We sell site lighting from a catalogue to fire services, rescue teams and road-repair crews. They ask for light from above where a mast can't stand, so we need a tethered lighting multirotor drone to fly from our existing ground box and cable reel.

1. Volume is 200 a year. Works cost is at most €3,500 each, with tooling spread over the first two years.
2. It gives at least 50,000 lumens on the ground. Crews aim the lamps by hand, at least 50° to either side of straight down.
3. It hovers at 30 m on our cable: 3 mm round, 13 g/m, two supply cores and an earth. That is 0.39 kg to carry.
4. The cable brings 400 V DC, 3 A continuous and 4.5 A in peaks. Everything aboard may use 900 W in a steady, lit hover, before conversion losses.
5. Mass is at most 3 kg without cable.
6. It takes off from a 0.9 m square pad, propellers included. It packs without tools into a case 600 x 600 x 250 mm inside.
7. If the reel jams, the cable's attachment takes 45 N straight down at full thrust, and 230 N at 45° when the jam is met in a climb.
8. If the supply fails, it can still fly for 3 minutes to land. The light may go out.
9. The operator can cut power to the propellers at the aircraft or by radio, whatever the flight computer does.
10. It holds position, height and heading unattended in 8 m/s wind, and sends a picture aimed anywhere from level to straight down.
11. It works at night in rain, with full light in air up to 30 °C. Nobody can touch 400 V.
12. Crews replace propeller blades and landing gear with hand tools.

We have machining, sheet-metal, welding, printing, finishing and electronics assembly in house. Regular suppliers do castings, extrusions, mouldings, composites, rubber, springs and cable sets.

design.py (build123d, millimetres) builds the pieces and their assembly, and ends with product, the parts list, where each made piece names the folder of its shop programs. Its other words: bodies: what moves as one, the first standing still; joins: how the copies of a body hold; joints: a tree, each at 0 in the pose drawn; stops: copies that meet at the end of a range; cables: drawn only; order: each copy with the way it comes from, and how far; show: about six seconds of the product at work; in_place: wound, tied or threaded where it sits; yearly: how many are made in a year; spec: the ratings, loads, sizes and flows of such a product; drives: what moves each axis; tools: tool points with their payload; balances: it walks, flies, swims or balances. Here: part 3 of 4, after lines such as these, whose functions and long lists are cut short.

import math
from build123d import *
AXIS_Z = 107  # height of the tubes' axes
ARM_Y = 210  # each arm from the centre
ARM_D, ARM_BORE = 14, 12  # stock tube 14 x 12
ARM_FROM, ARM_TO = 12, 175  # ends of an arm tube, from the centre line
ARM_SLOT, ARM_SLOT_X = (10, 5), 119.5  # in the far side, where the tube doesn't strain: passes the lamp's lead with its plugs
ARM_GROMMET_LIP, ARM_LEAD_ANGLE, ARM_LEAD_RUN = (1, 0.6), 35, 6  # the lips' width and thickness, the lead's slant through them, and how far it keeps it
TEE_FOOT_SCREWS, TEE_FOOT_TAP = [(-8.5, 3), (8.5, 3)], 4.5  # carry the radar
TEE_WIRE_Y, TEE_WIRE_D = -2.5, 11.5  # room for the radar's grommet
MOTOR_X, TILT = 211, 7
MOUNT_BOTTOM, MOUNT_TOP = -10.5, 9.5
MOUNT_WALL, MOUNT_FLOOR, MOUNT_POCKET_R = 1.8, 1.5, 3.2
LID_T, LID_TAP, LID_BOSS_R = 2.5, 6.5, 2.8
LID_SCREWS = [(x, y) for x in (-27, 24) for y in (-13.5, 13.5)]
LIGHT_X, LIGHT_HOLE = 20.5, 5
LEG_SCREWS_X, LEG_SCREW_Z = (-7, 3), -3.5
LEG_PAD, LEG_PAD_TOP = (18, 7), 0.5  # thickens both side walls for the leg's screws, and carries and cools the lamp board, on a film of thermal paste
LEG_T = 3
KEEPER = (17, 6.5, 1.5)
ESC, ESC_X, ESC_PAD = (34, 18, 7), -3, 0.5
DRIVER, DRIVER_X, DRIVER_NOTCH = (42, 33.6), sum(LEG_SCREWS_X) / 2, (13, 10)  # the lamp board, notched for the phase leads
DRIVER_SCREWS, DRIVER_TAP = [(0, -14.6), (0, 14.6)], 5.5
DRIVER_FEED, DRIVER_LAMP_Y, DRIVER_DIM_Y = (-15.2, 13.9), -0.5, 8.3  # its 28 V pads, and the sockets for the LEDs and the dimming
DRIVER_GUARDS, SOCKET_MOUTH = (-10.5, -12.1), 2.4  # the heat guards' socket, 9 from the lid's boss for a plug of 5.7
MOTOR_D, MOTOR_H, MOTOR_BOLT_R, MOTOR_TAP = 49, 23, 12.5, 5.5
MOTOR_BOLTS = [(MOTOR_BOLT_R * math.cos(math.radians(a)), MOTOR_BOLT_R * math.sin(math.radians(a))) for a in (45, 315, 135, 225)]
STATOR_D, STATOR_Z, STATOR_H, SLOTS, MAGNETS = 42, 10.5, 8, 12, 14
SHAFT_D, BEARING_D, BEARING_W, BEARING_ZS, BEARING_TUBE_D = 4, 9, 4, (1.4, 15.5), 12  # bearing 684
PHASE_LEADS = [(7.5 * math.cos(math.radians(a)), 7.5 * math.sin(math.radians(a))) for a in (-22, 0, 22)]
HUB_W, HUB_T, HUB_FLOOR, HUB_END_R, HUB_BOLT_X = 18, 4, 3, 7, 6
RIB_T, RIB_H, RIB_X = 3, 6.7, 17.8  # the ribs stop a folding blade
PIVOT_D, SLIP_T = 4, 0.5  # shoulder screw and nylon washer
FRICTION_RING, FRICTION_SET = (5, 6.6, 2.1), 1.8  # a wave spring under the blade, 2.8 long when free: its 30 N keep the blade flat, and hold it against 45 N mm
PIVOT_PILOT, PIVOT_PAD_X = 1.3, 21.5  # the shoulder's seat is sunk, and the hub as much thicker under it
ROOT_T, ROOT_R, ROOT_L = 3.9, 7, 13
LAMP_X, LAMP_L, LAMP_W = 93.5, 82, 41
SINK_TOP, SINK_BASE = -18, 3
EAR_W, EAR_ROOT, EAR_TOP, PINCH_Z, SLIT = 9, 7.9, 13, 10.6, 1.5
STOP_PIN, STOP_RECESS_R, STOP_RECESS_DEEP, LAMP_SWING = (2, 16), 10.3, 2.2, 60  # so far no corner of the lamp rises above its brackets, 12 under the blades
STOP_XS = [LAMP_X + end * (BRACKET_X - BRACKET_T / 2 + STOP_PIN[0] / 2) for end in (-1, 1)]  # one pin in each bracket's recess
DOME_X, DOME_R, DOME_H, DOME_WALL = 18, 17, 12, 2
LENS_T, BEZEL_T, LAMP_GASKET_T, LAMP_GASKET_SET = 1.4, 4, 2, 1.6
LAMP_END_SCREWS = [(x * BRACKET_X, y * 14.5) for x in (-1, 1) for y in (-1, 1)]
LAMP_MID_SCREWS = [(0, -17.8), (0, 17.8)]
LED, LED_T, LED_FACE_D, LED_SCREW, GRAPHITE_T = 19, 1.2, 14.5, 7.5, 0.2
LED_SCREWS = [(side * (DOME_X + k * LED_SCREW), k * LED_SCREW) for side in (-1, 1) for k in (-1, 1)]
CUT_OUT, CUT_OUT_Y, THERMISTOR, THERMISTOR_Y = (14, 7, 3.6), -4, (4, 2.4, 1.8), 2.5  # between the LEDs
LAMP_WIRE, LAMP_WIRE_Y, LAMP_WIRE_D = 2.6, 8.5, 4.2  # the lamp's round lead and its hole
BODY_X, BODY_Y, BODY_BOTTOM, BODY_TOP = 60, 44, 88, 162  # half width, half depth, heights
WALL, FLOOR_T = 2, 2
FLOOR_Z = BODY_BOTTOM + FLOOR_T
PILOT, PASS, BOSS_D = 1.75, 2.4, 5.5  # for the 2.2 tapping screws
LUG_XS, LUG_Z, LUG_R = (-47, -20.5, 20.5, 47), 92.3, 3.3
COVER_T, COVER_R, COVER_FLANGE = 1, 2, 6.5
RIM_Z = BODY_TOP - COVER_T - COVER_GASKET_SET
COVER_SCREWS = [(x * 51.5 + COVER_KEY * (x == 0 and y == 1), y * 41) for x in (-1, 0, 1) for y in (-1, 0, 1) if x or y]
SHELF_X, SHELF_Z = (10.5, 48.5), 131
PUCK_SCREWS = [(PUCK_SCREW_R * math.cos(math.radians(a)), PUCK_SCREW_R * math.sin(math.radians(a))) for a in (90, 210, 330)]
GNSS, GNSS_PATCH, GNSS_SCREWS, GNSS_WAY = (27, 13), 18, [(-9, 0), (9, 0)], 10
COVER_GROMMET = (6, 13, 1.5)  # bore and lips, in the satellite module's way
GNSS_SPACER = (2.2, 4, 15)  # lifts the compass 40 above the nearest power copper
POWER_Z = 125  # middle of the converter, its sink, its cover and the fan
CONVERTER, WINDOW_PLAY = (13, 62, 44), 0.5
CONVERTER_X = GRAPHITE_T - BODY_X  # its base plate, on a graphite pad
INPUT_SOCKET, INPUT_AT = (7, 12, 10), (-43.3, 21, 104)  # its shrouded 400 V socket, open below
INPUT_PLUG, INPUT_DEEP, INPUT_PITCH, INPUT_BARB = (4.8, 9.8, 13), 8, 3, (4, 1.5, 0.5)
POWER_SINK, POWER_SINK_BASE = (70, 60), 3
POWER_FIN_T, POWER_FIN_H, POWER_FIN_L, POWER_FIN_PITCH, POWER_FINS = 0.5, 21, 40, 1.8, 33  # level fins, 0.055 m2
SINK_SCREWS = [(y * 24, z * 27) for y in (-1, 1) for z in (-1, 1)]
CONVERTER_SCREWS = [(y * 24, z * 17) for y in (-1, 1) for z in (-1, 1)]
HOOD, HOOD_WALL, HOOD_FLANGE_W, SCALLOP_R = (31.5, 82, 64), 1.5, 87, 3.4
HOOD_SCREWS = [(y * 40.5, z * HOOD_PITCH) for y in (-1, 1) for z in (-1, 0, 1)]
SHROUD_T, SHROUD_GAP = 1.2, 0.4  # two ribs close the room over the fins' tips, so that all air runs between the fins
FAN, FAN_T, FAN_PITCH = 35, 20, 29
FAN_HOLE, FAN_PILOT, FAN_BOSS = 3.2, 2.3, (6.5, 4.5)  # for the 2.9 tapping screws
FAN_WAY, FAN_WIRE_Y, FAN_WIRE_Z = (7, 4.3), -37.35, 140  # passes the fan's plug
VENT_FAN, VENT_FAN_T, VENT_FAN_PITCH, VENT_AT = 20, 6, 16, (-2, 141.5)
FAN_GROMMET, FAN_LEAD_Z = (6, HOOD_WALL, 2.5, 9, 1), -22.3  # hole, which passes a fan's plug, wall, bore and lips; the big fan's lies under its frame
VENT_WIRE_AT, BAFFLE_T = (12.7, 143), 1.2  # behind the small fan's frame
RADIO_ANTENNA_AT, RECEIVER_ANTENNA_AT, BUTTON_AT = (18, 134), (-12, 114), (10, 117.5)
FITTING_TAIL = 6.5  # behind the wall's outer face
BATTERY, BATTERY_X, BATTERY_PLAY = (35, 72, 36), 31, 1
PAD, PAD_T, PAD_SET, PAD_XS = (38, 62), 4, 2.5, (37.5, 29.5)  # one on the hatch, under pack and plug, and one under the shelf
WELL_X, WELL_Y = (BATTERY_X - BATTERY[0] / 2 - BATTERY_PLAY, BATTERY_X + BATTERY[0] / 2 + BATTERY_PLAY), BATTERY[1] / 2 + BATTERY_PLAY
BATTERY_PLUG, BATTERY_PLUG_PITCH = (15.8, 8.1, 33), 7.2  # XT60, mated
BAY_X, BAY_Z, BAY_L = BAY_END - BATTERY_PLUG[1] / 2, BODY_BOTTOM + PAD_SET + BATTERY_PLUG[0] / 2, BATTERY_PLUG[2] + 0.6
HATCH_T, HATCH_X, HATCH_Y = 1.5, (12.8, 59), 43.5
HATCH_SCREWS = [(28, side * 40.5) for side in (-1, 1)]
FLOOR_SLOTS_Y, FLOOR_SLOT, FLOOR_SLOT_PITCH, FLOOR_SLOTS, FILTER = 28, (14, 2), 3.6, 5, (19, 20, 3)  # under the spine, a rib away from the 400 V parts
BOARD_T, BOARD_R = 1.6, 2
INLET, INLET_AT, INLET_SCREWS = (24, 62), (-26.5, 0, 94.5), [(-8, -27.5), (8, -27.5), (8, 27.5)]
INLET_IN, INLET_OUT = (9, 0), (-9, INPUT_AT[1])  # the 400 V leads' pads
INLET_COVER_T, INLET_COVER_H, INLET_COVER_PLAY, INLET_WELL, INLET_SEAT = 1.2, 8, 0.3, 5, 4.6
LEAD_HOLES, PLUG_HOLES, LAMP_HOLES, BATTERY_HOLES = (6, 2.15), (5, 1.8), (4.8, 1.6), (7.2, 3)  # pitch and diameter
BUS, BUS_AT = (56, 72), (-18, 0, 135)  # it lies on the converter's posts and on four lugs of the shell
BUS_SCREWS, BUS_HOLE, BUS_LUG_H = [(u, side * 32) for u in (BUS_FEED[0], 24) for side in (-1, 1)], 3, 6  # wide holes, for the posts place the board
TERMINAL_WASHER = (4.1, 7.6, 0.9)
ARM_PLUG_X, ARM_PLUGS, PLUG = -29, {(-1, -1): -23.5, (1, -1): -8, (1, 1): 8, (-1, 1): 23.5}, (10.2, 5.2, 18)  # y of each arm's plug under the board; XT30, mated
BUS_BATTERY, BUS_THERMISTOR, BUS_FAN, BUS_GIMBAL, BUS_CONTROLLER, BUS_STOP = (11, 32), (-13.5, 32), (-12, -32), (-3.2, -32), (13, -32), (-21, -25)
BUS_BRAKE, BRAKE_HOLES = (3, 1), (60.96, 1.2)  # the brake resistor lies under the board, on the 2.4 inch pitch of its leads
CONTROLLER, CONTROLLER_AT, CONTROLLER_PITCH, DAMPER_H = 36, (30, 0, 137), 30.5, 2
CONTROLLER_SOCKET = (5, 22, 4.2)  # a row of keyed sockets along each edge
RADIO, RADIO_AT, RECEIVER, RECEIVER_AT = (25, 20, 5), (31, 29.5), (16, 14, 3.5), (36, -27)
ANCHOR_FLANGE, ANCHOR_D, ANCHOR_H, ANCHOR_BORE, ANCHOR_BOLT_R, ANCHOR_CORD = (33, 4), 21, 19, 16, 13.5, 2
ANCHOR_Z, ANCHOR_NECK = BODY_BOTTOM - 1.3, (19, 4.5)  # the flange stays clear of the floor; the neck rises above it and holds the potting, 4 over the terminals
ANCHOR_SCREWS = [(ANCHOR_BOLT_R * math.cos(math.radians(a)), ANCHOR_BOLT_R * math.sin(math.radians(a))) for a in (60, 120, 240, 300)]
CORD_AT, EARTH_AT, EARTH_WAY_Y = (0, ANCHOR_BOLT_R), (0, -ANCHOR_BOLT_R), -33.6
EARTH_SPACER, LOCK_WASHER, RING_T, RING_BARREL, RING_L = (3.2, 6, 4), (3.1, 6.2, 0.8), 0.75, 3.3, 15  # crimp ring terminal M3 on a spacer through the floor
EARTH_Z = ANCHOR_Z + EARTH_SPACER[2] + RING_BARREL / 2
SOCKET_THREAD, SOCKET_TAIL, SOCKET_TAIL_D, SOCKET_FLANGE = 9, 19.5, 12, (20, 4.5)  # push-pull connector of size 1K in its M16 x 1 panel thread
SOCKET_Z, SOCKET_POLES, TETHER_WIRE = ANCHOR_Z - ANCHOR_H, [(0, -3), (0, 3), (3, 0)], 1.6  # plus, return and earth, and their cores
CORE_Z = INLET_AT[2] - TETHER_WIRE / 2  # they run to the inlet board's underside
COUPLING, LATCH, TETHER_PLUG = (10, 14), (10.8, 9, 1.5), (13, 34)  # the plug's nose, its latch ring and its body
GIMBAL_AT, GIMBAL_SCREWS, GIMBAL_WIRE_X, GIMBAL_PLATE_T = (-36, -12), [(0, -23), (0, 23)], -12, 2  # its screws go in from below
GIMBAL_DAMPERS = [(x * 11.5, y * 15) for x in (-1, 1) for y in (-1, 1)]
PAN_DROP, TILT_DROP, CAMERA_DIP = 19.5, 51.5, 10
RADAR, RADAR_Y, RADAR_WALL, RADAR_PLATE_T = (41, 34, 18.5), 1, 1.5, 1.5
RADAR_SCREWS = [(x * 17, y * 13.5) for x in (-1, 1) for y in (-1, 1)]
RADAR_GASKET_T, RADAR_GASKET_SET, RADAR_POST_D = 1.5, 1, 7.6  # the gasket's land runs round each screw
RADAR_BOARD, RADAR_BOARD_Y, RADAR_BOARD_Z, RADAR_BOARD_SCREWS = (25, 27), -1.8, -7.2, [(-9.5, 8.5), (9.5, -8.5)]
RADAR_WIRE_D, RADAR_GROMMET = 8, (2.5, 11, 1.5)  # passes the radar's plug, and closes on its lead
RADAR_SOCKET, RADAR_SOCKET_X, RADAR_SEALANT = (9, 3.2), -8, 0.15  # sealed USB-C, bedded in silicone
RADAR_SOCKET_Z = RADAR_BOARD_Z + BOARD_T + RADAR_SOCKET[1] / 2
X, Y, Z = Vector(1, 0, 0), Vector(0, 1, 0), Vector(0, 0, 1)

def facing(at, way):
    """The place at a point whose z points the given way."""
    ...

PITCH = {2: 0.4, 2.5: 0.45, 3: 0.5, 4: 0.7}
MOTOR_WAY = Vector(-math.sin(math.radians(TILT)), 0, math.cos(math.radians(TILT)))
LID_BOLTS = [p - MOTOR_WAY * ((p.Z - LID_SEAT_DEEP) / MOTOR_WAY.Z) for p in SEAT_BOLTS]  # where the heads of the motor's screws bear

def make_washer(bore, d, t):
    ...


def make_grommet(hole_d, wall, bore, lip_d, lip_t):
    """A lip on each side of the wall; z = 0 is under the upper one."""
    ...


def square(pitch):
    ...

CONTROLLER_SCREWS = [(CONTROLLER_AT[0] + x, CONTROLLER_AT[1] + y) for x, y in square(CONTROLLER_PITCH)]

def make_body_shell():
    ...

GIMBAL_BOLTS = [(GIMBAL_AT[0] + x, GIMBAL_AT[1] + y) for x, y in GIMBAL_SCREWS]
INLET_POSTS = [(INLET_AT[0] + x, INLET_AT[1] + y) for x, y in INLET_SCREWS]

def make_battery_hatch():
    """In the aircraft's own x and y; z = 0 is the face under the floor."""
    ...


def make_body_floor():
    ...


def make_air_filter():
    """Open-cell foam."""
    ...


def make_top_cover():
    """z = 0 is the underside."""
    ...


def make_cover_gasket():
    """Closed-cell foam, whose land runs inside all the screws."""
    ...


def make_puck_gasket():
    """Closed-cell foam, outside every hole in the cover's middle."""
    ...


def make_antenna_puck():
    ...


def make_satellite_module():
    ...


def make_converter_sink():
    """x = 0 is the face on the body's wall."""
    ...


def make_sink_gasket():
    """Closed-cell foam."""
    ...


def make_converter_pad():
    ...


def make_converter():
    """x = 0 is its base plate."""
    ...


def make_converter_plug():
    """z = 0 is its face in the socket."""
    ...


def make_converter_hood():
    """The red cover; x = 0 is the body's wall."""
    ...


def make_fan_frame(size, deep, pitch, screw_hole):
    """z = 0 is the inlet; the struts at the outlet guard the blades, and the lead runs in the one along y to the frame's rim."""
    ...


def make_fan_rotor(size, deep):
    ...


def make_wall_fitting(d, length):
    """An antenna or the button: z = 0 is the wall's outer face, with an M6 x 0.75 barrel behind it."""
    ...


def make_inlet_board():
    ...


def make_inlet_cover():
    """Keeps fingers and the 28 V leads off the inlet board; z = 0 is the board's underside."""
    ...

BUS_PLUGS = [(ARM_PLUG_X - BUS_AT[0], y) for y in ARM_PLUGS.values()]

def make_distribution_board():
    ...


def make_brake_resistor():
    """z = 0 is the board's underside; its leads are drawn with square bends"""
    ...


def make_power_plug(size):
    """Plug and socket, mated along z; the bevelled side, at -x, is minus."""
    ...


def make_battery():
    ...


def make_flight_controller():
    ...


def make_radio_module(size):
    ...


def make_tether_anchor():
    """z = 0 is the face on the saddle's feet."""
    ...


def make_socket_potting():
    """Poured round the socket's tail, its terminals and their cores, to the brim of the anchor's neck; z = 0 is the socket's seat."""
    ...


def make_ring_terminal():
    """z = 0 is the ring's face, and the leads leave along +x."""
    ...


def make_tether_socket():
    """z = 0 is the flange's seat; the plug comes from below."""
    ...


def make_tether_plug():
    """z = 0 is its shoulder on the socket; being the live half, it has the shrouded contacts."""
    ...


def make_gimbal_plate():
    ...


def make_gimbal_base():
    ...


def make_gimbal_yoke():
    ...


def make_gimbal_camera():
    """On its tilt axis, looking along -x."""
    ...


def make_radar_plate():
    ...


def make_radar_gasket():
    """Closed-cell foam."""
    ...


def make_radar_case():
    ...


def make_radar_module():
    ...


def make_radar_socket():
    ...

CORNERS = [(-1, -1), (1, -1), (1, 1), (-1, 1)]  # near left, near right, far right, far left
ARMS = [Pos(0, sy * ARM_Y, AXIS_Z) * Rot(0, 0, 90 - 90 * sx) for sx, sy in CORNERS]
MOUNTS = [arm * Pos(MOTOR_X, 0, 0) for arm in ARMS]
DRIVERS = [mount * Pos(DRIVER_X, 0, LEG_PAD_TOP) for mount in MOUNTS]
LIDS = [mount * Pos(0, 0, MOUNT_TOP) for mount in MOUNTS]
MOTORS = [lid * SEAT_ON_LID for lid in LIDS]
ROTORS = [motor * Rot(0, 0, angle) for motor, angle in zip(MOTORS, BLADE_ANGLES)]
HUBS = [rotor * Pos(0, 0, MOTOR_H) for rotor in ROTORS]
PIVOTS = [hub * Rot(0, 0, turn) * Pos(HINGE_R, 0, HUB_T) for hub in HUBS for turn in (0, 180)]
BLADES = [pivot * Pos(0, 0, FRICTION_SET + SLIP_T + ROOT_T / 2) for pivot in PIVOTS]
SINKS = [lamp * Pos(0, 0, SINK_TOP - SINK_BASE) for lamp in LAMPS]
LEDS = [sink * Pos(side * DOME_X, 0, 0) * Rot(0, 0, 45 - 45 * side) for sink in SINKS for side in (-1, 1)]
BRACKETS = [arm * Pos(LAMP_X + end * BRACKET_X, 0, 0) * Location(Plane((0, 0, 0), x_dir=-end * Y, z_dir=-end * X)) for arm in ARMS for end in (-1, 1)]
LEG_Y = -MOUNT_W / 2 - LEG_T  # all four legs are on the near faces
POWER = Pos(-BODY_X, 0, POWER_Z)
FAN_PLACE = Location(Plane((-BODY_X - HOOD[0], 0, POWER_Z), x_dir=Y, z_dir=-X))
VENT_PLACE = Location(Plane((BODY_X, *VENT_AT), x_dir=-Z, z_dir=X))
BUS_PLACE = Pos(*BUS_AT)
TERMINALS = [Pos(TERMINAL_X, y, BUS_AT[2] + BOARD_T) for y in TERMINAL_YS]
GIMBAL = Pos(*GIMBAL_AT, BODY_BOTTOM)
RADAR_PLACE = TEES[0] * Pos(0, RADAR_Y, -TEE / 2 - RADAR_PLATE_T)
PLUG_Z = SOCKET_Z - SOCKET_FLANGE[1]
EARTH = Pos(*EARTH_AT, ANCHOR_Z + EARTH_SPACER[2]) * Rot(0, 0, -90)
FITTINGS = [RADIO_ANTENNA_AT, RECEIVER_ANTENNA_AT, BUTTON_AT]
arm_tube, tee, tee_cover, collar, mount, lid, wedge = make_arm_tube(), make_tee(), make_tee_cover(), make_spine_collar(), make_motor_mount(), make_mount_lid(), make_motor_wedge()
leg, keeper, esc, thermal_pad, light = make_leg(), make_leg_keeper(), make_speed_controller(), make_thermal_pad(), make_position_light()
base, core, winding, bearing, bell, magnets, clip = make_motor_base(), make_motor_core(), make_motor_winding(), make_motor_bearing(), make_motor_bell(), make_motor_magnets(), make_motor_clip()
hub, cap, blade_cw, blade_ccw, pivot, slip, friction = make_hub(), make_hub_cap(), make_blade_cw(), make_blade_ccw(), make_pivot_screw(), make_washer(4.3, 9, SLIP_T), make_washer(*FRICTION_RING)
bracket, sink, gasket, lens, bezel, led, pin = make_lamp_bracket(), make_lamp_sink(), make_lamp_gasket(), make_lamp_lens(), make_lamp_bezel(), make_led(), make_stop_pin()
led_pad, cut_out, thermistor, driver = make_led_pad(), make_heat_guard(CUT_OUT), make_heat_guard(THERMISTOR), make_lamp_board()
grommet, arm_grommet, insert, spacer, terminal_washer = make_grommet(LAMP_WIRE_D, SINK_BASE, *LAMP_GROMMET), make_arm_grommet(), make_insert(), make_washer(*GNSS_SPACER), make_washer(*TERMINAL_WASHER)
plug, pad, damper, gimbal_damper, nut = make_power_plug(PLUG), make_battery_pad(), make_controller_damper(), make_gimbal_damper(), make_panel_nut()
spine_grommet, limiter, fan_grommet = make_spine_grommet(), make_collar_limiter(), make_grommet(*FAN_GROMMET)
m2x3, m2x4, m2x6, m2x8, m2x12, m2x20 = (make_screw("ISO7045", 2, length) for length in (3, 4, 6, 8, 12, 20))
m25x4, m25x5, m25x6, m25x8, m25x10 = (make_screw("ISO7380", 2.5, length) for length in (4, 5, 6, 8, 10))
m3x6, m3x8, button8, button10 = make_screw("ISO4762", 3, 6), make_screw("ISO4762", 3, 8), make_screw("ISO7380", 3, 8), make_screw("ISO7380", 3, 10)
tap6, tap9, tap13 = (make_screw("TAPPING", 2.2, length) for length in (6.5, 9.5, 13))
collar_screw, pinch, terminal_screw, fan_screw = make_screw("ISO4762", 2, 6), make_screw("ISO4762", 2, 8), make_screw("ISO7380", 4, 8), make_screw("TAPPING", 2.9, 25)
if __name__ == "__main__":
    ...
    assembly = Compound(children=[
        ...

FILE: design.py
        *[at * Pos(x, y, LID_T) * m25x8 for at in LIDS for x, y in LID_SCREWS],  # Lid screw
        *[at * Pos(LIGHT_X, 0, LID_T) * light for at in LIDS],  # Position light
        *[at * Pos(ESC_X, 0, MOUNT_BOTTOM + MOUNT_FLOOR) * thermal_pad for at in MOUNTS],  # Thermal pad
        *[at * Pos(ESC_X, 0, MOUNT_BOTTOM + MOUNT_FLOOR + ESC_PAD) * esc for at in MOUNTS],  # Speed controller
        *[at * driver for at in DRIVERS],  # Lamp board
        *[at * Pos(u, v, BOARD_T) * m2x6 for at in DRIVERS for u, v in DRIVER_SCREWS],  # Lamp board screw
        *[Pos(0, LEG_Y + LEG_T / 2, 0) * at * Rot(90, 0, 0) * leg for at in MOUNTS],  # Leg
        *[Pos(sx * (MOTOR_X + sum(LEG_SCREWS_X) / 2), sy * ARM_Y + LEG_Y, AXIS_Z + LEG_SCREW_Z) * Rot(90, 0, 0) * keeper for sx, sy in CORNERS],  # Leg keeper
        *[facing((sx * (MOTOR_X + x), sy * ARM_Y + LEG_Y - KEEPER[2], AXIS_Z + LEG_SCREW_Z), -Y) * button10 for sx, sy in CORNERS for x in LEG_SCREWS_X],  # Leg screw
        *[at * wedge for at in MOTORS],  # Motor wedge
        *[at * facing(p, -MOTOR_WAY) * button10 for at in LIDS for p in LID_BOLTS[:2]],  # Long motor screw
        *[at * facing(p, -MOTOR_WAY) * button8 for at in LIDS for p in LID_BOLTS[2:]],  # Short motor screw
        *[at * base for at in MOTORS],  # Motor base
        *[at * core for at in MOTORS],  # Motor core
        *[at * winding for at in MOTORS],  # Motor winding
        *[at * Pos(0, 0, z) * bearing for at in MOTORS for z in BEARING_ZS],  # Motor bearing
        *[at * bell for at in ROTORS],  # Motor bell
        *[at * magnets for at in ROTORS],  # Motor magnets
        *[at * clip for at in ROTORS],  # Motor clip
        *[at * hub for at in HUBS],  # Hub
        *[at * Pos(side * HUB_BOLT_X, 0, HUB_FLOOR) * m3x6 for at in HUBS for side in (-1, 1)],  # Hub screw
        *[at * Pos(0, 0, HUB_T + RIB_H) * cap for at in HUBS],  # Hub cap
        *[at * Pos(0, 0, -PIVOT_PILOT) * pivot for at in PIVOTS],  # Pivot screw
        *[at * Pos(0, 0, z) * slip for z in (-ROOT_T / 2 - SLIP_T, ROOT_T / 2) for at in BLADES],  # Blade washer
        *[at * Pos(0, 0, FRICTION_SET - FRICTION_RING[2]) * friction for at in PIVOTS],  # Friction ring
        *[BLADES[k] * blade_cw for k in (0, 1, 4, 5)],  # Blade CW
        *[BLADES[k] * blade_ccw for k in (2, 3, 6, 7)],  # Blade CCW
        *[at * bracket for at in BRACKETS],  # Lamp bracket
        *[at * facing((EAR_W / 2, PINCH_Z, 0), X) * pinch for at in BRACKETS],  # Pinch screw
        *[at * Pos(x, 0, ARM_D / 2 - 0.15 - STOP_PIN[1]) * pin for at in ARMS for x in STOP_XS],  # Stop pin
        *[at * sink for at in SINKS],  # Lamp sink
        *[at * Pos(0, LAMP_WIRE_Y, SINK_BASE) * grommet for at in SINKS],  # Lamp grommet
        *[at * Pos(0, CUT_OUT_Y, 0) * cut_out for at in SINKS],  # Lamp cut-out
        *[at * Pos(0, THERMISTOR_Y, 0) * thermistor for at in SINKS],  # Lamp thermistor
        *[at * led_pad for at in LEDS],  # LED pad
        *[at * Pos(0, 0, -GRAPHITE_T) * led for at in LEDS],  # LED
        *[at * facing((x, y, -GRAPHITE_T - LED_T), -Z) * m2x4 for at in SINKS for x, y in LED_SCREWS],  # LED screw
        *[at * gasket for at in SINKS],  # Lamp gasket
        *[at * Pos(0, 0, -LAMP_GASKET_SET) * lens for at in SINKS],  # Lamp lens
        *[at * bezel for at in SINKS],  # Lamp bezel
        *[at * facing((x, y, -BEZEL_T), -Z) * m2x8 for at in SINKS for x, y in LAMP_MID_SCREWS],  # Bezel screw
        *[at * facing((x, y, -BEZEL_T), -Z) * m2x12 for at in SINKS for x, y in LAMP_END_SCREWS],  # Lamp screw
        Pos(0, 0, 0) * make_body_shell(),  # Body shell-1
        Pos(0, 0, 0) * make_body_floor(),  # Body floor-1
        *[facing((x, y, z), -Z) * insert for spots, z in ((HATCH_SCREWS, FLOOR_Z), (GIMBAL_BOLTS, BODY_BOTTOM)) for x, y in spots],  # Brass insert
        Pos(0, FLOOR_SLOTS_Y, FLOOR_Z) * make_air_filter(),  # Air filter-1
        *[facing((x, side * BODY_Y, LUG_Z), side * Y) * tap6 for side in (-1, 1) for x in LUG_XS],  # Floor screw
        Pos(0, 0, RIM_Z) * make_cover_gasket(),  # Cover gasket-1
        Pos(0, 0, BODY_TOP - COVER_T) * make_top_cover(),  # Top cover-1
        *[Pos(x, y, BODY_TOP) * tap6 for x, y in COVER_SCREWS],  # Cover screw
        Pos(0, 0, BODY_TOP) * make_grommet(GNSS_WAY, COVER_T, *COVER_GROMMET),  # Cover grommet-1
        Pos(0, 0, BODY_TOP) * make_puck_gasket(),  # Puck gasket-1
        Pos(0, 0, BODY_TOP) * make_antenna_puck(),  # Antenna puck-1
        *[facing((x, y, BODY_TOP - COVER_T), -Z) * tap6 for x, y in PUCK_SCREWS],  # Puck screw
        Pos(0, 0, BODY_TOP + GNSS_SPACER[2]) * make_satellite_module(),  # Satellite module-1
        *[Pos(x, y, BODY_TOP) * spacer for x, y in GNSS_SCREWS],  # Satellite spacer
        *[facing((x, y, BODY_TOP - COVER_T), -Z) * m2x20 for x, y in GNSS_SCREWS],  # Satellite screw
        Pos(CONVERTER_X, 0, POWER_Z) * make_converter(),  # Converter-1
        Pos(*INPUT_AT) * Pos(0, 0, INPUT_DEEP) * make_converter_plug(),  # Converter plug-1
        POWER * make_converter_pad(),  # Converter pad-1
        POWER * Location(Plane.YZ) * make_sink_gasket(),  # Sink gasket-1
        POWER * make_converter_sink(),  # Converter sink-1
        *[POWER * facing((-POWER_SINK_BASE, y, z), -X) * m3x8 for y, z in CONVERTER_SCREWS],  # Converter screw
        *[POWER * facing((-POWER_SINK_BASE, y, z), -X) * tap9 for y, z in SINK_SCREWS],  # Sink screw
        POWER * make_converter_hood(),  # Converter hood-1

        *[POWER * facing((-HOOD_WALL, y, z), -X) * tap6 for y, z in HOOD_SCREWS],  # Hood screw
        FAN_PLACE * make_fan_frame(FAN, FAN_T, FAN_PITCH, FAN_HOLE),  # Converter fan frame-1
        FAN_PLACE * make_fan_rotor(FAN, FAN_T),  # Converter fan rotor-1
        *[FAN_PLACE * Pos(x, y, FAN_T) * fan_screw for x, y in square(FAN_PITCH)],  # Fan screw
        VENT_PLACE * make_fan_frame(VENT_FAN, VENT_FAN_T, VENT_FAN_PITCH, PASS),  # Vent fan frame-1
        VENT_PLACE * make_fan_rotor(VENT_FAN, VENT_FAN_T),  # Vent fan rotor-1
        *[VENT_PLACE * Pos(x, y, VENT_FAN_T) * tap13 for x, y in square(VENT_FAN_PITCH)],  # Vent screw
        *[at * fan_grommet for at in (POWER * facing((-HOOD[0], 0, FAN_LEAD_Z), -X), facing((BODY_X, *VENT_WIRE_AT), X))],  # Fan grommet
        facing((BODY_X, *RADIO_ANTENNA_AT), X) * make_wall_fitting(6.5, 16.5),  # Radio antenna-1
        facing((BODY_X, *RECEIVER_ANTENNA_AT), X) * make_wall_fitting(6.5, 19),  # Receiver antenna-1
        facing((BODY_X, *BUTTON_AT), X) * make_wall_fitting(8, 13),  # Arming button-1
        *[facing((BODY_X - WALL, y, z), -X) * nut for y, z in FITTINGS],  # Panel nut
        Pos(BATTERY_X, 0, BODY_BOTTOM + PAD_SET) * make_battery(),  # Rescue battery-1
        Location(Plane((BAY_X, -BATTERY_PLUG[2] / 2, BAY_Z), x_dir=Z, z_dir=Y)) * make_power_plug(BATTERY_PLUG),  # Battery plug-1
        *[Pos(x, 0, z) * pad for x, z in zip(PAD_XS, (BODY_BOTTOM, SHELF_Z - WALL - PAD_T))],  # Battery pad
        Pos(0, 0, BODY_BOTTOM) * make_battery_hatch(),  # Battery hatch-1
        *[facing((x, y, BODY_BOTTOM - HATCH_T), -Z) * m25x8 for x, y in HATCH_SCREWS],  # Hatch screw
        Pos(*INLET_AT) * make_inlet_board(),  # Inlet board-1
        Pos(*INLET_AT) * make_inlet_cover(),  # Inlet cover-1
        *[Pos(x, y, INLET_AT[2] + INLET_SEAT) * tap9 for x, y in INLET_POSTS],  # Inlet screw
        BUS_PLACE * make_distribution_board(),  # Distribution board-1
        *[BUS_PLACE * Pos(u, v, BOARD_T) * tap6 for u, v in BUS_SCREWS],  # Distribution screw
        *[at * terminal_washer for at in TERMINALS],  # Terminal washer
        *[at * Pos(0, 0, TERMINAL_WASHER[2]) * terminal_screw for at in TERMINALS],  # Terminal screw
        *[BUS_PLACE * Location(Plane((u, v, 0), x_dir=Y, z_dir=-Z)) * plug for u, v in BUS_PLUGS],  # Power plug
        BUS_PLACE * Pos(*BUS_BRAKE) * make_brake_resistor(),  # Brake resistor-1
        Pos(*CONTROLLER_AT) * make_flight_controller(),  # Flight controller-1
        *[Pos(x, y, CONTROLLER_AT[2]) * damper for x, y in CONTROLLER_SCREWS],  # Controller damper
        *[Pos(x, y, CONTROLLER_AT[2] + BOARD_T + 1.4) * tap9 for x, y in CONTROLLER_SCREWS],  # Controller screw
        Pos(*RADIO_AT, SHELF_Z) * make_radio_module(RADIO),  # Data radio-1
        Pos(*RECEIVER_AT, SHELF_Z) * make_radio_module(RECEIVER),  # Receiver-1
        Pos(0, 0, ANCHOR_Z) * make_tether_anchor(),  # Tether anchor-1
        *[facing((x, y, ANCHOR_Z - ANCHOR_FLANGE[1]), -Z) * m25x10 for x, y in ANCHOR_SCREWS],  # Anchor screw
        Pos(*EARTH_AT, ANCHOR_Z) * make_washer(*EARTH_SPACER),  # Earth spacer-1
        EARTH * make_ring_terminal(),  # Earth terminal-1
        EARTH * Pos(0, 0, RING_T) * make_washer(*LOCK_WASHER),  # Earth washer-1
        EARTH * Pos(0, 0, RING_T + LOCK_WASHER[2]) * button10,  # Earth screw-1
        Pos(0, 0, SOCKET_Z) * make_tether_socket(),  # Tether socket-1
        Pos(0, 0, SOCKET_Z) * make_socket_potting(),  # Socket potting-1
        Pos(0, 0, PLUG_Z) * make_tether_plug(),  # Tether plug-1
        GIMBAL * make_gimbal_plate(),  # Gimbal plate-1
        *[GIMBAL * Pos(x, y, 0) * gimbal_damper for x, y in GIMBAL_DAMPERS],  # Gimbal damper
        GIMBAL * make_gimbal_base(),  # Gimbal base-1
        GIMBAL * make_gimbal_yoke(),  # Gimbal yoke-1
        GIMBAL * Pos(0, 0, -TILT_DROP) * Rot(0, -CAMERA_DIP, 0) * make_gimbal_camera(),  # Gimbal camera-1
        *[facing((x, y, BODY_BOTTOM - GIMBAL_PLATE_T), -Z) * m25x6 for x, y in GIMBAL_BOLTS],  # Gimbal screw
        RADAR_PLACE * make_radar_plate(),  # Radar plate-1
        *[RADAR_PLACE * facing((x, y - RADAR_Y, 0), -Z) * m25x5 for x, y in TEE_FOOT_SCREWS],  # Radar plate screw
        RADAR_PLACE * facing((0, TEE_WIRE_Y - RADAR_Y, 0), -Z) * make_grommet(RADAR_WIRE_D, RADAR_PLATE_T, *RADAR_GROMMET),  # Radar grommet-1
        RADAR_PLACE * Pos(0, 0, -RADAR_GASKET_SET) * make_radar_gasket(),  # Radar gasket-1
        RADAR_PLACE * make_radar_case(),  # Radar case-1
        *[RADAR_PLACE * Pos(x, y, RADAR_PLATE_T) * tap6 for x, y in RADAR_SCREWS],  # Radar case screw
        RADAR_PLACE * Pos(0, 0, RADAR_BOARD_Z) * make_radar_module(),  # Radar module-1
        RADAR_PLACE * Pos(RADAR_SOCKET_X, -RADAR[1] / 2, RADAR_SOCKET_Z) * make_radar_socket(),  # Radar socket-1
        *[RADAR_PLACE * Pos(x, y, RADAR_BOARD_Z + BOARD_T) * tap6 for x, y in RADAR_BOARD_SCREWS],  # Radar module screw
    ])

# ================================================================ harness
POWER_WIRE, BATTERY_WIRE, SIGNAL_WIRE, PHASE_WIRE, CORE = 2.4, 2.8, 1.2, 1.6, 1  # flat leads by their thickness
LANE, SIGNAL_LANE, LAMP_LANE = 2.6, (-2.4, 3.2), (3, 0.4)  # in an arm: the power pair lies so far aside and down; y and z of the other two leads
INNER_SLANT = 6.5  # the inner plugs' leads cross to the spine so far aslant, away from their window's end
RISER_Y, ARCH_Z = 39, 150  # small leads climb between the board and the wall, and cross above the board
# Arm leads are 1.5 mm2, the battery's 2.5 mm2, and a lamp's round lead has 2 x 0.5 and 2 x 0.08 mm2, all in PTFE; the 400 V cores have a second sleeve, and are drawn without it


def cable(d, colour, corners, last_on=None, jacket="rubber"):
    """A lead along straight runs, with bends of three diameters' radius; its last points may ride on another body."""
    points = [Vector(p) for p in corners]
    ways = [(b - a).normalized() for a, b in zip(points, points[1:])]
    through = [(points[0], ways[0])]
    for corner, before, after in zip(points[1:], ways, ways[1:]):
        back = 3 * d * math.tan(math.radians(before.get_angle(after)) / 2)
        through += [(corner - before * back, before), (corner + after * back, after)]
    through.append((points[-1], ways[-1]))
    through = [stop for k, stop in enumerate(through) if k == 0 or (stop[0] - through[k - 1][0]).length > 0.3]
    body, count = last_on or ("frame", 0)
    return {"d": d, "finish": f"{colour} {jacket}",
            "through": [[body if k >= len(through) - count else "frame", [round(v, 2) for v in p], [round(v, 3) for v in way]] for k, (p, way) in enumerate(through)]}


def pair(corners):
    """Two thin cores side by side."""
    return [cable(SIGNAL_WIRE, colour, [Vector(p) + (X + Y + Z) * aside for p in corners]) for colour, aside in (("white", 0.43), ("black", -0.43))]


def arch(start, *ends):
    """From a socket to the level above the boards, across the body, and down."""
    return [start, (*start[:2], ARCH_Z), (*ends[0][:2], ARCH_Z), *ends]


def port(u, v):
    """A socket of the flight controller."""
    return (CONTROLLER_AT[0] + u, CONTROLLER_AT[1] + v, CONTROLLER_AT[2] + BOARD_T + CONTROLLER_SOCKET[2])


def on_bus(spot):
    return (BUS_AT[0] + spot[0], BUS_AT[1] + spot[1], BUS_AT[2] + BOARD_T)


ROW = (CONTROLLER - CONTROLLER_SOCKET[0]) / 2
ESC_END, ESC_TOP = ESC_X - ESC[0] / 2, MOUNT_BOTTOM + MOUNT_FLOOR + ESC_PAD + ESC[2]


def arm_cables(k):
    """Power and signal from the body, through the spine's window and round the tee to the speed controller."""
    sx, sy = CORNERS[k]
    esc_x, z, leads = sx * (MOTOR_X + ESC_END), AXIS_Z - LANE, []
    for colour, pole in (("red", 1), ("black", -1)):
        plug_y, wide = ARM_PLUGS[sx, sy] + pole * PLUG_HOLES[0] / 2, pole * sy * sx < 0  # the lead in the lane by the wall turns first
        x, y = sx * (5 if wide else 1.8), sy * (ARM_Y + (-LANE if wide else LANE))
        leads.append(cable(POWER_WIRE, colour, [(ARM_PLUG_X, plug_y, BUS_AT[2] - PLUG[2]), (ARM_PLUG_X, plug_y, z), (x, plug_y + sy * INNER_SLANT * (sx > 0), z), (x, y, z), (esc_x, y, z)]))
    riser_x, window_y, y, z = -24.5 - 1.5 * sx, sy * (26.5 - 1.5 * sx), sy * ARM_Y + SIGNAL_LANE[0], AXIS_Z + SIGNAL_LANE[1]
    leads.append(cable(SIGNAL_WIRE, "white", arch(port(-6 + 3 * sx, sy * ROW), (riser_x, sy * RISER_Y, z), (riser_x, window_y, z), (1.5 * sx, window_y, z), (1.5 * sx, y, z),
                                                  (esc_x - 10 * sx, y, z), (esc_x - 10 * sx, sy * ARM_Y - 6, AXIS_Z - 6), (esc_x, sy * ARM_Y - 6, AXIS_Z - 6))))
    return leads


def mount_cables(k):
    """From the speed controller to motor, position light and lamp board."""
    def inside(d, colour, *corners):
        return cable(d, colour, [(MOUNTS[k] * Pos(*p)).position for p in corners])

    edge, socket_z, leads = DRIVER_X - DRIVER[0] / 2, LEG_PAD_TOP + BOARD_T + 1.3, []
    for u, v in PHASE_LEADS:
        start, end = (MOTORS[k] * Pos(u, v, STATOR_Z - 1.5)).position, (MOTORS[k] * Pos(u, v, -1)).position
        leads.append(cable(PHASE_WIRE, "black", [start, start + (end - start) * ((start.Z - AXIS_Z - ESC_TOP) / (start.Z - end.Z))]))
    for colour, pole in (("red", 1), ("black", -1)):
        x, y = DRIVER_X + DRIVER_FEED[0] + pole * LAMP_HOLES[0] / 2, DRIVER_FEED[1]
        leads.append(inside(PHASE_WIRE, colour, (x, ESC[1] / 2, -5), (x, y, -5), (x, y, LEG_PAD_TOP)))
    return [*leads, inside(SIGNAL_WIRE, "white", (LIGHT_X, 0, MOUNT_TOP + LID_T - 6), (LIGHT_X, 0, -4), (ESC_X + ESC[0] / 2, 0, -4)),
            inside(SIGNAL_WIRE, "white", (ESC_END, 7.5, -4), (edge - 5, 7.5, -4), (edge - 5, DRIVER_DIM_Y, socket_z), (edge + 0.5, DRIVER_DIM_Y, socket_z))]


def lamp_cables(k):
    """From the lamp board back into the arm, out through its grommet, and in a loop that follows the swing down to the LEDs and their guards."""
    (sx, sy), body, slope = CORNERS[k], f"lamp {k + 1}", math.tan(math.radians(ARM_LEAD_ANGLE))
    edge, socket_z, wall, face = MOTOR_X + DRIVER_X - DRIVER[0] / 2, LEG_PAD_TOP + BOARD_T + 1.3, (ARM_D + ARM_BORE) / 4, SINK_TOP - SINK_BASE - 1.2
    way = [(edge + 0.5, sx * DRIVER_LAMP_Y, socket_z), (edge - 8, sx * DRIVER_LAMP_Y, socket_z), (ARM_TO - 10, *LAMP_LANE), (ARM_SLOT_X + (wall - LAMP_LANE[0]) / slope, LAMP_LANE[0], 0),
           (ARM_SLOT_X - ARM_LEAD_RUN, wall + ARM_LEAD_RUN * slope, 0), (LAMP_X, LAMP_WIRE_Y, 0), (LAMP_X, LAMP_WIRE_Y, face)]
    led_x, guard_y = DOME_X - LED / 2, CUT_OUT_Y + CUT_OUT[1] / 2
    cores = [*([(side, LAMP_WIRE_Y), (side * led_x, LAMP_WIRE_Y)] for side in (-1, 1)), [(-led_x, 0.5 - LED / 2), (led_x, 0.5 - LED / 2)],
             [(0.5, LAMP_WIRE_Y - 1), (0.5, THERMISTOR_Y + THERMISTOR[1] / 2)], [(0.5, THERMISTOR_Y - THERMISTOR[1] / 2), (0.5, guard_y)], [(-4, guard_y), (-4, 4.5), (-1, LAMP_WIRE_Y - 1)]]
    breakout = [(MOTOR_X + DRIVER_X + DRIVER_GUARDS[0] - SOCKET_MOUTH, DRIVER_GUARDS[1]), (edge + 3, DRIVER_GUARDS[1]), (edge - 3.5, DRIVER_LAMP_Y), (edge - 6.2, DRIVER_LAMP_Y)]
    lead = cable(LAMP_WIRE, "black", [(sx * x, sy * ARM_Y + y, AXIS_Z + z) for x, y, z in way], (body, 2))
    guards = cable(SIGNAL_WIRE, "black", [(sx * x, sy * ARM_Y + sx * y, AXIS_Z + socket_z) for x, y in breakout])
    guards["through"] += lead["through"][1:]  # the guards' cores have a plug of their own, and run on inside the lead's jacket
    return [lead, guards, *(cable(CORE, "black", [(sx * LAMP_X + x, sy * ARM_Y + y, AXIS_Z + face) for x, y in core], (body, 4)) for core in cores)]


def supply_cables():
    """The tether, the 400 V cores, the earth, and the battery's leads."""
    plug_end, input_z, terminal_z = PLUG_Z - TETHER_PLUG[1], INPUT_AT[2] + INPUT_DEEP - INPUT_PLUG[2], SOCKET_Z + SOCKET_TAIL
    leads = [cable(3, "light grey", [(0, 0, plug_end), (0, 0, 1.6), (-8, -70, 1.6), (-17, -170, 1.6), (-20, -300, 1.6), (-12, -430, 1.6), (6, -560, 1.6), (36, -680, 1.6)]),
             cable(1.2, "yellow", [(*CORD_AT, FLOOR_Z), (*CORD_AT, plug_end + 14), (0, 4, plug_end + 8)], jacket="cord")]  # aramid strain cord, without its knot and its hook on the tether
    for (colour, pole), terminal in zip((("red", 1), ("black", -1)), SOCKET_POLES):
        y_in, y_out = INLET_IN[1] - pole * LEAD_HOLES[0] / 2, INLET_OUT[1] - pole * INPUT_PITCH
        z, y, high, pad = BAY_Z + pole * BATTERY_PLUG_PITCH / 2, WELL_Y + 2 - 1.45 * pole, POWER_Z - 1.5 * pole, on_bus((BUS_BATTERY[0] + pole * BATTERY_HOLES[0] / 2, BUS_BATTERY[1]))[:2]
        leads += [cable(TETHER_WIRE, colour, [(*terminal, terminal_z), (*terminal, CORE_Z), (INLET_AT[0] + INLET_IN[0], y_in, CORE_Z)]),
                  cable(TETHER_WIRE, colour, [(INLET_AT[0] + INLET_OUT[0], y_out, CORE_Z), (INPUT_AT[0], y_out, CORE_Z), (INPUT_AT[0], y_out, input_z)]),
                  cable(BATTERY_WIRE, colour, [(BATTERY_X + BATTERY[0] / 2, -29, z), (BAY_X, -23, z), (BAY_X, -BATTERY_PLUG[2] / 2, z)]),
                  cable(BATTERY_WIRE, colour, [(BAY_X, BATTERY_PLUG[2] / 2, z), (BAY_X, y, z), (BAY_X, y, high), (SHELF_X[0], y, high), (*pad, high), (*pad, BUS_AT[2])])]
    x, y, high, pad = BAY_X - 1.5, WELL_Y + 0.5, POWER_Z + 2, on_bus(BUS_THERMISTOR)[:2]  # the pack's thermistor, through the plug's third pin
    leads += [cable(CORE, "white", [(BATTERY_X + BATTERY[0] / 2, -29, BAY_Z), (BAY_X, -23, BAY_Z), (BAY_X, -BATTERY_PLUG[2] / 2, BAY_Z)]),
              cable(CORE, "white", [(x, BATTERY_PLUG[2] / 2, BAY_Z), (x, y - 3, BAY_Z), (x, y - 3, high), (x - 5, y, high), (SHELF_X[0] + 2, y, high), (4, 27.5, high), (-18, 27.5, high), (*pad, high), (*pad, BUS_AT[2])])]
    low, upper, turn_x = EARTH_Z - TETHER_WIRE / 2, EARTH_Z + TETHER_WIRE / 2, INLET_AT[0] + 3  # both earth cores lie in one crimp, one on the other
    earths = [[(*SOCKET_POLES[2], terminal_z), (*SOCKET_POLES[2], CORE_Z), (-ANCHOR_NECK[0] / 2, 0, CORE_Z), (turn_x + 8, 0, low), (turn_x, 0, low), (turn_x, EARTH_WAY_Y, low), (0, EARTH_WAY_Y, low), (0, EARTH_AT[1] - RING_L, low)],
              [(0, EARTH_AT[1] - RING_L, upper), (0, EARTH_WAY_Y, upper), (INLET_AT[0], EARTH_WAY_Y, upper), (INLET_AT[0], INPUT_AT[1], upper), (*INPUT_AT[:2], upper), (*INPUT_AT[:2], input_z)]]
    return [*leads, *(cable(TETHER_WIRE, "green and yellow", way) for way in earths)]


def signal_cables():
    tail, fan_x, gimbal_x, gimbal_y = BODY_X - FITTING_TAIL, -BODY_X - POWER_SINK_BASE - POWER_FIN_H - SHROUD_GAP - 1.5, GIMBAL_AT[0] + GIMBAL_WIRE_X, GIMBAL_AT[1]
    gap_x, radio_top, receiver_top, shelf_z = tail - 3 * SIGNAL_WIRE, SHELF_Z + RADIO[2], SHELF_Z + RECEIVER[2], SHELF_Z + 2.5  # the gap between the shelf and the right wall
    strut_x, fan_z, vent_x = -BODY_X - HOOD[0] - FAN_T + 1.5, POWER_Z + FAN_LEAD_Z, BODY_X + VENT_FAN_T - 1  # each fan's lead leaves its frame at the end of a strut

    def from_gimbal(aside, riser_x):
        return [(gimbal_x + aside, gimbal_y, BODY_BOTTOM - 6), (gimbal_x + aside, gimbal_y, 99), (gimbal_x + aside, -RISER_Y, 99), (riser_x, -RISER_Y, 99), (riser_x, -RISER_Y, ARCH_Z)]

    pairs = [
        arch(on_bus(BUS_CONTROLLER), port(-ROW, -7)),  # 5 V, sensing, the battery's switch, the gimbal's commands
        [(strut_x, 0, POWER_Z - FAN / 2), (strut_x, 0, fan_z), (fan_x, 0, fan_z), (fan_x, -26, fan_z), (fan_x, FAN_WIRE_Y, FAN_WIRE_Z), (-46, FAN_WIRE_Y, FAN_WIRE_Z), (-40, FAN_WIRE_Y, ARCH_Z - 3),
         (*on_bus(BUS_FAN)[:2], ARCH_Z - 3), on_bus(BUS_FAN)],
        [*from_gimbal(1.3, -34), (*on_bus(BUS_GIMBAL)[:2], ARCH_Z), on_bus(BUS_GIMBAL)],
        [*from_gimbal(-1.3, -31), (RADIO_AT[0] - 8, RADIO_AT[1], ARCH_Z), (RADIO_AT[0] - 8, RADIO_AT[1], radio_top)],  # video, by Ethernet
        [(CONVERTER_X + CONVERTER[0], 0, ARCH_Z - 6), (-34, 0, ARCH_Z - 6), (-26, 0, ARCH_Z), (*port(-ROW, 0)[:2], ARCH_Z), port(-ROW, 0)],  # the converter's current and temperature
        arch((0, 0, BODY_TOP + GNSS_SPACER[2]), port(-ROW, 7)),
        arch(port(7, ROW), (RADIO_AT[0] + 6, RADIO_AT[1], radio_top)),
        arch(port(7, -ROW), (*RECEIVER_AT, receiver_top)),
        [(vent_x, VENT_AT[0] + VENT_FAN / 2, VENT_AT[1]), (vent_x, *VENT_WIRE_AT), (tail + 1, *VENT_WIRE_AT), (gap_x, ROW, ARCH_Z), (*port(10, ROW)[:2], ARCH_Z), port(10, ROW)],
        arch(port(-9.5, -ROW), (-20.5, -RISER_Y, AXIS_Z + 0.4), (-20.5, -30, AXIS_Z + 0.4), (0, -30, AXIS_Z + 0.4), (0, TEE_WIRE_Y - ARM_Y, AXIS_Z + 0.4),
             (0, TEE_WIRE_Y - ARM_Y, RADAR_PLACE.position.Z + RADAR_BOARD_Z + BOARD_T))]
    (button_y, button_z), kill_x = BUTTON_AT, RECEIVER_AT[0] + 5
    stop_loop = [arch(on_bus(BUS_STOP), (gap_x, button_y + 1, button_z), (tail, button_y + 1, button_z)),
                 arch((kill_x, RECEIVER_AT[1], receiver_top), (gap_x, button_y - 1, button_z), (tail, button_y - 1, button_z)),
                 arch(on_bus((BUS_STOP[0] + 1.25, BUS_STOP[1])), (kill_x - 10, RECEIVER_AT[1], receiver_top))]
    coaxial = [[(tail, *RADIO_ANTENNA_AT), (gap_x, *RADIO_ANTENNA_AT), (gap_x, RADIO_AT[1], shelf_z), (RADIO_AT[0] + RADIO[0] / 2, RADIO_AT[1], shelf_z)],
               [(tail, *RECEIVER_ANTENNA_AT), (gap_x, *RECEIVER_ANTENNA_AT), (gap_x, RECEIVER_AT[1], shelf_z), (RECEIVER_AT[0] + RECEIVER[0] / 2, RECEIVER_AT[1], shelf_z)]]
    return [*(core for way in pairs for core in pair(way)), *(cable(SIGNAL_WIRE, "red", way) for way in stop_loop), *(cable(SIGNAL_WIRE, "black", way) for way in coaxial)]


# ================================================================ product
def named(piece, *numbers):
    return [f"{piece}-{n}" for n in numbers]


def every(piece, count, first=1):
    return named(piece, *range(first, first + count))


def of(piece, each, k):
    """The copies that belong to corner k, where each corner has so many."""
    return every(piece, each, k * each + 1)


def put(copies, way, travel=30):
    return {"put": copies if isinstance(copies, list) else [copies], "from": [round(v, 4) for v in Vector(way)], "travel": travel}


def made(name, material, finish, **more):
    return {name: {"folder": name.lower().replace(" ", "_"), "material": material, "finish": finish, **more}}


def unit(name, sold_as, material, finish, grams, **more):
    return {name: {"bought": sold_as, "material": material, "finish": finish, "grams": grams, **more}}


def thread(male, d, start, end, pitch=None):
    return {"male": male, "d": d, "pitch": pitch or PITCH[d], "from": list(Vector(start)), "to": list(Vector(end))}


def tap(d, at, way, depth, pitch=None):
    return thread(False, d, at, Vector(at) + Vector(way) * depth, pitch)


def hinge(name, on, place, way, **more):
    return {"name": name, "type": "hinge", "on": on, "moves": name, "at": list(place.position), "axis": list((place * Pos(way)).position - place.position), **more}


def blade_name(n):
    """Blades 0 to 7, two to a rotor."""
    return f"Blade {'CCW' if n // 2 % 2 else 'CW'}-{n // 4 * 2 + n % 2 + 1}"  # neighbours are of opposite hand, or the aircraft could not hold its heading


def blades(fold):
    return {f"blade {n + 1}": fold * (-1) ** n for n in range(8)}


def spun(turns):
    return {**{f"rotor {k + 1}": 360 * turns * (-1) ** (k + 1) for k in range(4)}, "converter fan": 360 * turns, "vent fan": 360 * turns}


def arm_steps(k):
    """An arm with its pins and brackets goes into the tee and the mount onto it; their screws clock each at once."""
    n, out = k + 1, CORNERS[k][0] * X
    return [{"group": f"arm {n}", "steps": [{"put": [f"Arm tube-{n}"]}, put(of("Stop pin", 2, k), -Z), put(f"Lamp bracket-{2 * k + 1}", -out, 60), put(f"Lamp bracket-{2 * k + 2}", out, 60)]},
            put(f"@arm {n}", out), put(f"Arm screw-{n}", Z), put(f"Arm screw-{n + 4}", -Z), put(f"Motor mount-{n}", out), put(f"Mount screw-{n}", -Y), put(f"Mount screw-{n + 4}", Y)]


def corner_steps(k):
    """On the cured frame: lamp, controller, lamp board, motor, leg and propeller."""
    n, out, up = k + 1, CORNERS[k][0] * X, (MOTORS[k] * Pos(Z)).position - MOTORS[k].position
    motor = [f"Motor {part}-{n}" for part in ("base", "core", "winding", "bell", "magnets", "clip")] + of("Motor bearing", 2, k)
    return [{"group": f"lamp {n}", "steps": [{"put": [f"Lamp sink-{n}"]}, put(f"Lamp grommet-{n}", Z), put([f"Lamp cut-out-{n}", f"Lamp thermistor-{n}"], -Z), put(of("LED pad", 2, k), -Z), put(of("LED", 2, k), -Z),
                                             put(of("LED screw", 4, k), -Z), put(f"Lamp gasket-{n}", -Z), put(f"Lamp lens-{n}", -Z), put(f"Lamp bezel-{n}", -Z), put(of("Bezel screw", 2, k), -Z)]},
            put(f"@lamp {n}", -Z), put(of("Lamp screw", 4, k), -Z), put(f"Pinch screw-{2 * k + 1}", out.cross(-Z)), put(f"Pinch screw-{2 * k + 2}", out.cross(Z)), put(f"Arm grommet-{n}", Y),
            put(f"Thermal pad-{n}", Z), put(f"Speed controller-{n}", Z), put(f"Lamp board-{n}", Z), put(of("Lamp board screw", 2, k), Z),
            {"group": f"motor {n}", "steps": [{"put": motor}, put(f"Motor wedge-{n}", -up), put(f"Mount lid-{n}", -up), put(of("Long motor screw", 2, k) + of("Short motor screw", 2, k), -up),
                                              put(f"Position light-{n}", Z, 8)]},
            put(f"@motor {n}", Z), put(of("Lid screw", 4, k), Z, 9), put(f"Leg-{n}", -Y), put(f"Leg keeper-{n}", -Y), put(of("Leg screw", 2, k), -Y),
            put(f"Hub-{n}", up), put(of("Hub screw", 2, k), up), put(of("Friction ring", 2, k), up), put(of("Blade washer", 2, k), up),
            put([blade_name(2 * k), blade_name(2 * k + 1)], up),  # a pair matched to 0.02 g
            put(of("Blade washer", 2, k + 4), up), put(f"Hub cap-{n}", up), put(of("Pivot screw", 2, k), up)]


AL, HARD_AL, SILVER, BLACK, RED, RED_DYE, CARBON = "aluminium 6061-T6", "aluminium 7075-T6", "aluminium", "black anodised", "#b01828 paint", "#b01828 anodised", "#1c1d20 anodised"
MOTOR, GIMBAL_UNIT, FLIGHT_UNIT, RADAR_UNIT = "brushless outrunner motor 4208, 380 KV, 22 to 34 V, 22 A, shaft 4", "Ethernet camera on two brushless gimbal motors, 12 V 4 W", "flight controller 36 x 36 on dampers, each port current-limited, 5 V 2 W", "radar altimeter module 60 GHz, coated, with an IP67 USB-C socket, 5 V 1 W"
BIG_FAN, SMALL_FAN = "axial fan with brushless motor 35 x 35 x 20, 12 V 2 W, 13 m3/h", "axial fan with brushless motor 20 x 20 x 6, 5 V 0.5 W, 2.5 m3/h"
TETHER_UNIT = "push-pull connector size 1K, IP68, three poles, 630 V 8 A"
# Screws in metal are set in medium threadlocker, save in the lamp, whose lens it would craze: there neutral silicone locks them and seals the LEDs' holes.
# The earth screw and the terminal screws stay dry, on their lock washers.
SCREWS = {"ISO7045 M2x3": ["Arm screw", "Mount screw", "Saddle screw"], "ISO7045 M2x4": ["LED screw"], "ISO7045 M2x6": ["Tee cover screw", "Lamp board screw"], "ISO7045 M2x8": ["Bezel screw"], "ISO7045 M2x12": ["Lamp screw"],
          "ISO7045 M2x20": ["Satellite screw"], "ISO4762 M2x6": ["Collar screw"], "ISO4762 M2x8": ["Pinch screw"], "ISO7380 M2.5x4": ["Tee screw", "Spine screw"], "ISO7380 M2.5x5": ["Radar plate screw"],
          "ISO7380 M2.5x6": ["Gimbal screw"], "ISO7380 M2.5x8": ["Lid screw", "Hatch screw"], "ISO7380 M2.5x10": ["Anchor screw"], "ISO4762 M3x6": ["Hub screw"], "ISO4762 M3x8": ["Converter screw"],
          "ISO7380 M3x10": ["Leg screw", "Long motor screw", "Earth screw"], "ISO7380 M3x8": ["Short motor screw"], "ISO7380 M4x8": ["Terminal screw"],
          "TAPPING 2.2x9.5": ["Sink screw", "Controller screw", "Inlet screw"], "TAPPING 2.2x13": ["Vent screw"], "TAPPING 2.9x25": ["Fan screw"],
          "TAPPING 2.2x6.5": ["Floor screw", "Cover screw", "Puck screw", "Hood screw", "Distribution screw", "Radar case screw", "Radar module screw"]}
BLACK_SCREWS = ("Floor screw", "Fan screw", "Gimbal screw")
BARREL = [thread(True, 6, (0, 0, 0), (0, 0, -FITTING_TAIL), 0.75)]
FOUR = range(4)

product = {
    "name": "Tethered lighting quadcopter",
    "yearly": 200,
    "pieces": {
        **made("Spine tube", HARD_AL, CARBON), **made("Arm tube", HARD_AL, CARBON), **made("Tee", AL, SILVER), **made("Tee cover", "phenolic laminate", "#3a3c42 plastic"),
        **made("Spine collar", AL, RED_DYE), **made("Motor mount", AL, SILVER), **made("Mount lid", AL, RED_DYE), **made("Motor wedge", AL, SILVER),
        **made("Leg", HARD_AL, CARBON), **made("Leg keeper", AL, SILVER), **made("Hub", HARD_AL, BLACK), **made("Hub cap", AL, BLACK),
        **made("Blade CW", "PA6-GF30", "#3c3f46 plastic"), **made("Blade CCW", "PA6-GF30", "#3c3f46 plastic"),
        **made("Lamp bracket", AL, BLACK), **made("Lamp sink", "aluminium 6063-T6", SILVER), **made("Lamp gasket", "silicone", "white rubber"), **made("Lamp lens", "PC", "clear"), **made("Lamp bezel", AL, BLACK),
        **made("Body shell", "PA12", "black plastic"), **made("Body floor", "PA12", "black plastic"), **made("Top cover", "aluminium 5052-H32", SILVER), **made("Cover gasket", "foam", "black rubber"),
        **made("Puck gasket", "foam", "black rubber"), **made("Sink gasket", "foam", "black rubber"), **made("Air filter", "foam", "dark grey rubber"),
        **made("Battery hatch", AL, BLACK), **made("Inlet cover", "PA12", "white plastic"),
        **made("Antenna puck", "PA12", "black plastic"), **made("Converter sink", "aluminium 6063-T6", BLACK), **made("Converter hood", "PA12", RED), **made("Battery pad", "foam", "dark grey rubber"),
        **made("Tether anchor", AL, BLACK), **made("Tether saddle", AL, SILVER), **made("Radar plate", AL, SILVER), **made("Radar gasket", "foam", "white rubber"), **made("Radar case", "PA12", "white plastic"),
        **made("Inlet board", "FR4", "green"), **made("Distribution board", "FR4", "green"), **made("Lamp board", "FR4", "green"),
        **unit("Motor base", MOTOR, "aluminium 7075", SILVER, 11, threads=[tap(3, (x, y, 0), Z, MOTOR_TAP) for x, y in MOTOR_BOLTS]),
        **unit("Motor core", MOTOR, "silicon steel", "steel", 35), **unit("Motor winding", MOTOR, "copper", "copper", 26), **unit("Motor bearing", MOTOR, "bearing steel", "steel", 1),

        **unit("Motor bell", MOTOR, "aluminium and steel", "#26282c paint", 27, threads=[tap(3, (side * HUB_BOLT_X, 0, MOTOR_H), -Z, 4) for side in (-1, 1)]),
        **unit("Motor magnets", MOTOR, "neodymium", "nickel", 15), **unit("Motor clip", MOTOR, "spring steel", "blackened steel", 0.1),
        **unit("Speed controller", "potted waterproof brushless speed controller 30 A, 6S to 8S, braking limited to 5 A, 34 x 18", "circuit board, potted", "dark blue paint", 14),
        **unit("Thermal pad", "adhesive thermal pad 32 x 16 x 0.5", "silicone", "grey rubber", 0.6),
        **unit("Position light", "panel indicator LED 5 mm, black bezel, 5 V 0.1 W", "plastic", "black plastic", 0.8),
        **unit("Pivot screw", "precision shoulder screw 4 x 10, short thread M3 x 4, 12.9", "alloy steel", "blackened steel", 2, threads=[thread(True, 3, (0, 0, 0), (0, 0, -HUB_T))]),
        **unit("Blade washer", "nylon shim washer 4.3 x 9 x 0.5", "nylon", "white plastic", 0.03),
        **unit("Friction ring", "crest-to-crest wave spring 6.6 x 5, free length 2.8, 30 N at 1.8", "stainless spring steel", "stainless steel", 0.05, flexible=True),
        **unit("Earth washer", "spring lock washer M3, DIN 127 B, 3.1 x 6.2 x 0.8", "spring steel", "zinc steel", 0.12),
        **unit("Terminal washer", "spring lock washer M4, DIN 127 B, 4.1 x 7.6 x 0.9", "spring steel", "zinc steel", 0.2),
        **unit("Satellite spacer", "aluminium round spacer M2 x 15, plain, outside 4", "aluminium", SILVER, 0.35), "Brass insert": {"bought": "INSERT M2.5x4"},
        **unit("Stop pin", "hardened dowel pin 2 m6 x 16, steel, ISO 8734", "hardened steel", "steel", 0.4),
        **unit("Lamp grommet", "silicone sealing grommet for a 4.2 mm hole, 3 mm panel, bore 2.3", "silicone", "black rubber", 0.05),
        **unit("Arm grommet", "slit oval silicone grommet for a 10 x 5 slot, 1 mm wall, with a slanted 2.5 bore", "silicone", "black rubber", 0.14, flexible=True),
        **unit("Spine grommet", "oval silicone grommet for a 30 x 12 slot, 1.5 mm wall", "silicone", "black rubber", 0.45, flexible=True),
        **unit("Radar grommet", "slit rubber sealing grommet for an 8 mm hole, 1.5 mm panel, bore 2.5", "rubber", "black rubber", 0.4, flexible=True),
        **unit("Fan grommet", "slit rubber sealing grommet for a 6 mm hole, 1.5 mm panel, bore 2.5", "rubber", "black rubber", 0.18, flexible=True),
        **unit("Collar limiter", "headed compression limiter for M2, knurled, 3.2 x 2.5, head 5.5", "steel", "blackened steel", 0.16),
        **unit("Socket potting", "two-part polyurethane potting resin, 2 ml", "polyurethane resin", "black plastic", 2),
        **unit("Brake resistor", "flameproof wirewound resistor in a ceramic case, 1.5 ohm, 15 W, 48 x 12.5 x 12.5", "ceramic", "white plastic", 16),
        **unit("Cover grommet", "slit rubber grommet for a 10 mm hole, 10 x 6, 1 mm panel", "rubber", "black rubber", 0.43, flexible=True),
        **unit("Earth spacer", "aluminium round spacer M3 x 4, plain, outside 6", "aluminium", SILVER, 0.22),
        **unit("Earth terminal", "crimp ring terminal M3, red, 0.5-1.5 mm2", "copper, tinned", "tin", 0.5),
        **unit("Lamp cut-out", "bimetal thermal cut-out in an insulating case, 105 C, gold contacts, 14 x 7 x 3.6", "ceramic", "light grey plastic", 1.2),
        **unit("Lamp thermistor", "PTC thermistor, temperature limit sensor, 4.7 k at 75 C", "ceramic", "dark blue paint", 0.1),
        **unit("LED", "chip-on-board LED 19 x 19, 18 V 65 W, 8400 lm", "ceramic", "#fff2c0 plastic", 1.6),
        **unit("LED pad", "graphite thermal pad 19 x 19 x 0.2", "graphite", "dark grey paint", 0.08), **unit("Converter pad", "graphite thermal pad 62 x 44 x 0.2", "graphite", "dark grey paint", 0.6),
        **unit("Satellite module", "GNSS patch antenna with receiver and compass, 5 V 0.5 W", "circuit board", "tan plastic", 14, threads=[tap(2, (x, y, 0), Z, 5) for x, y in GNSS_SCREWS]),
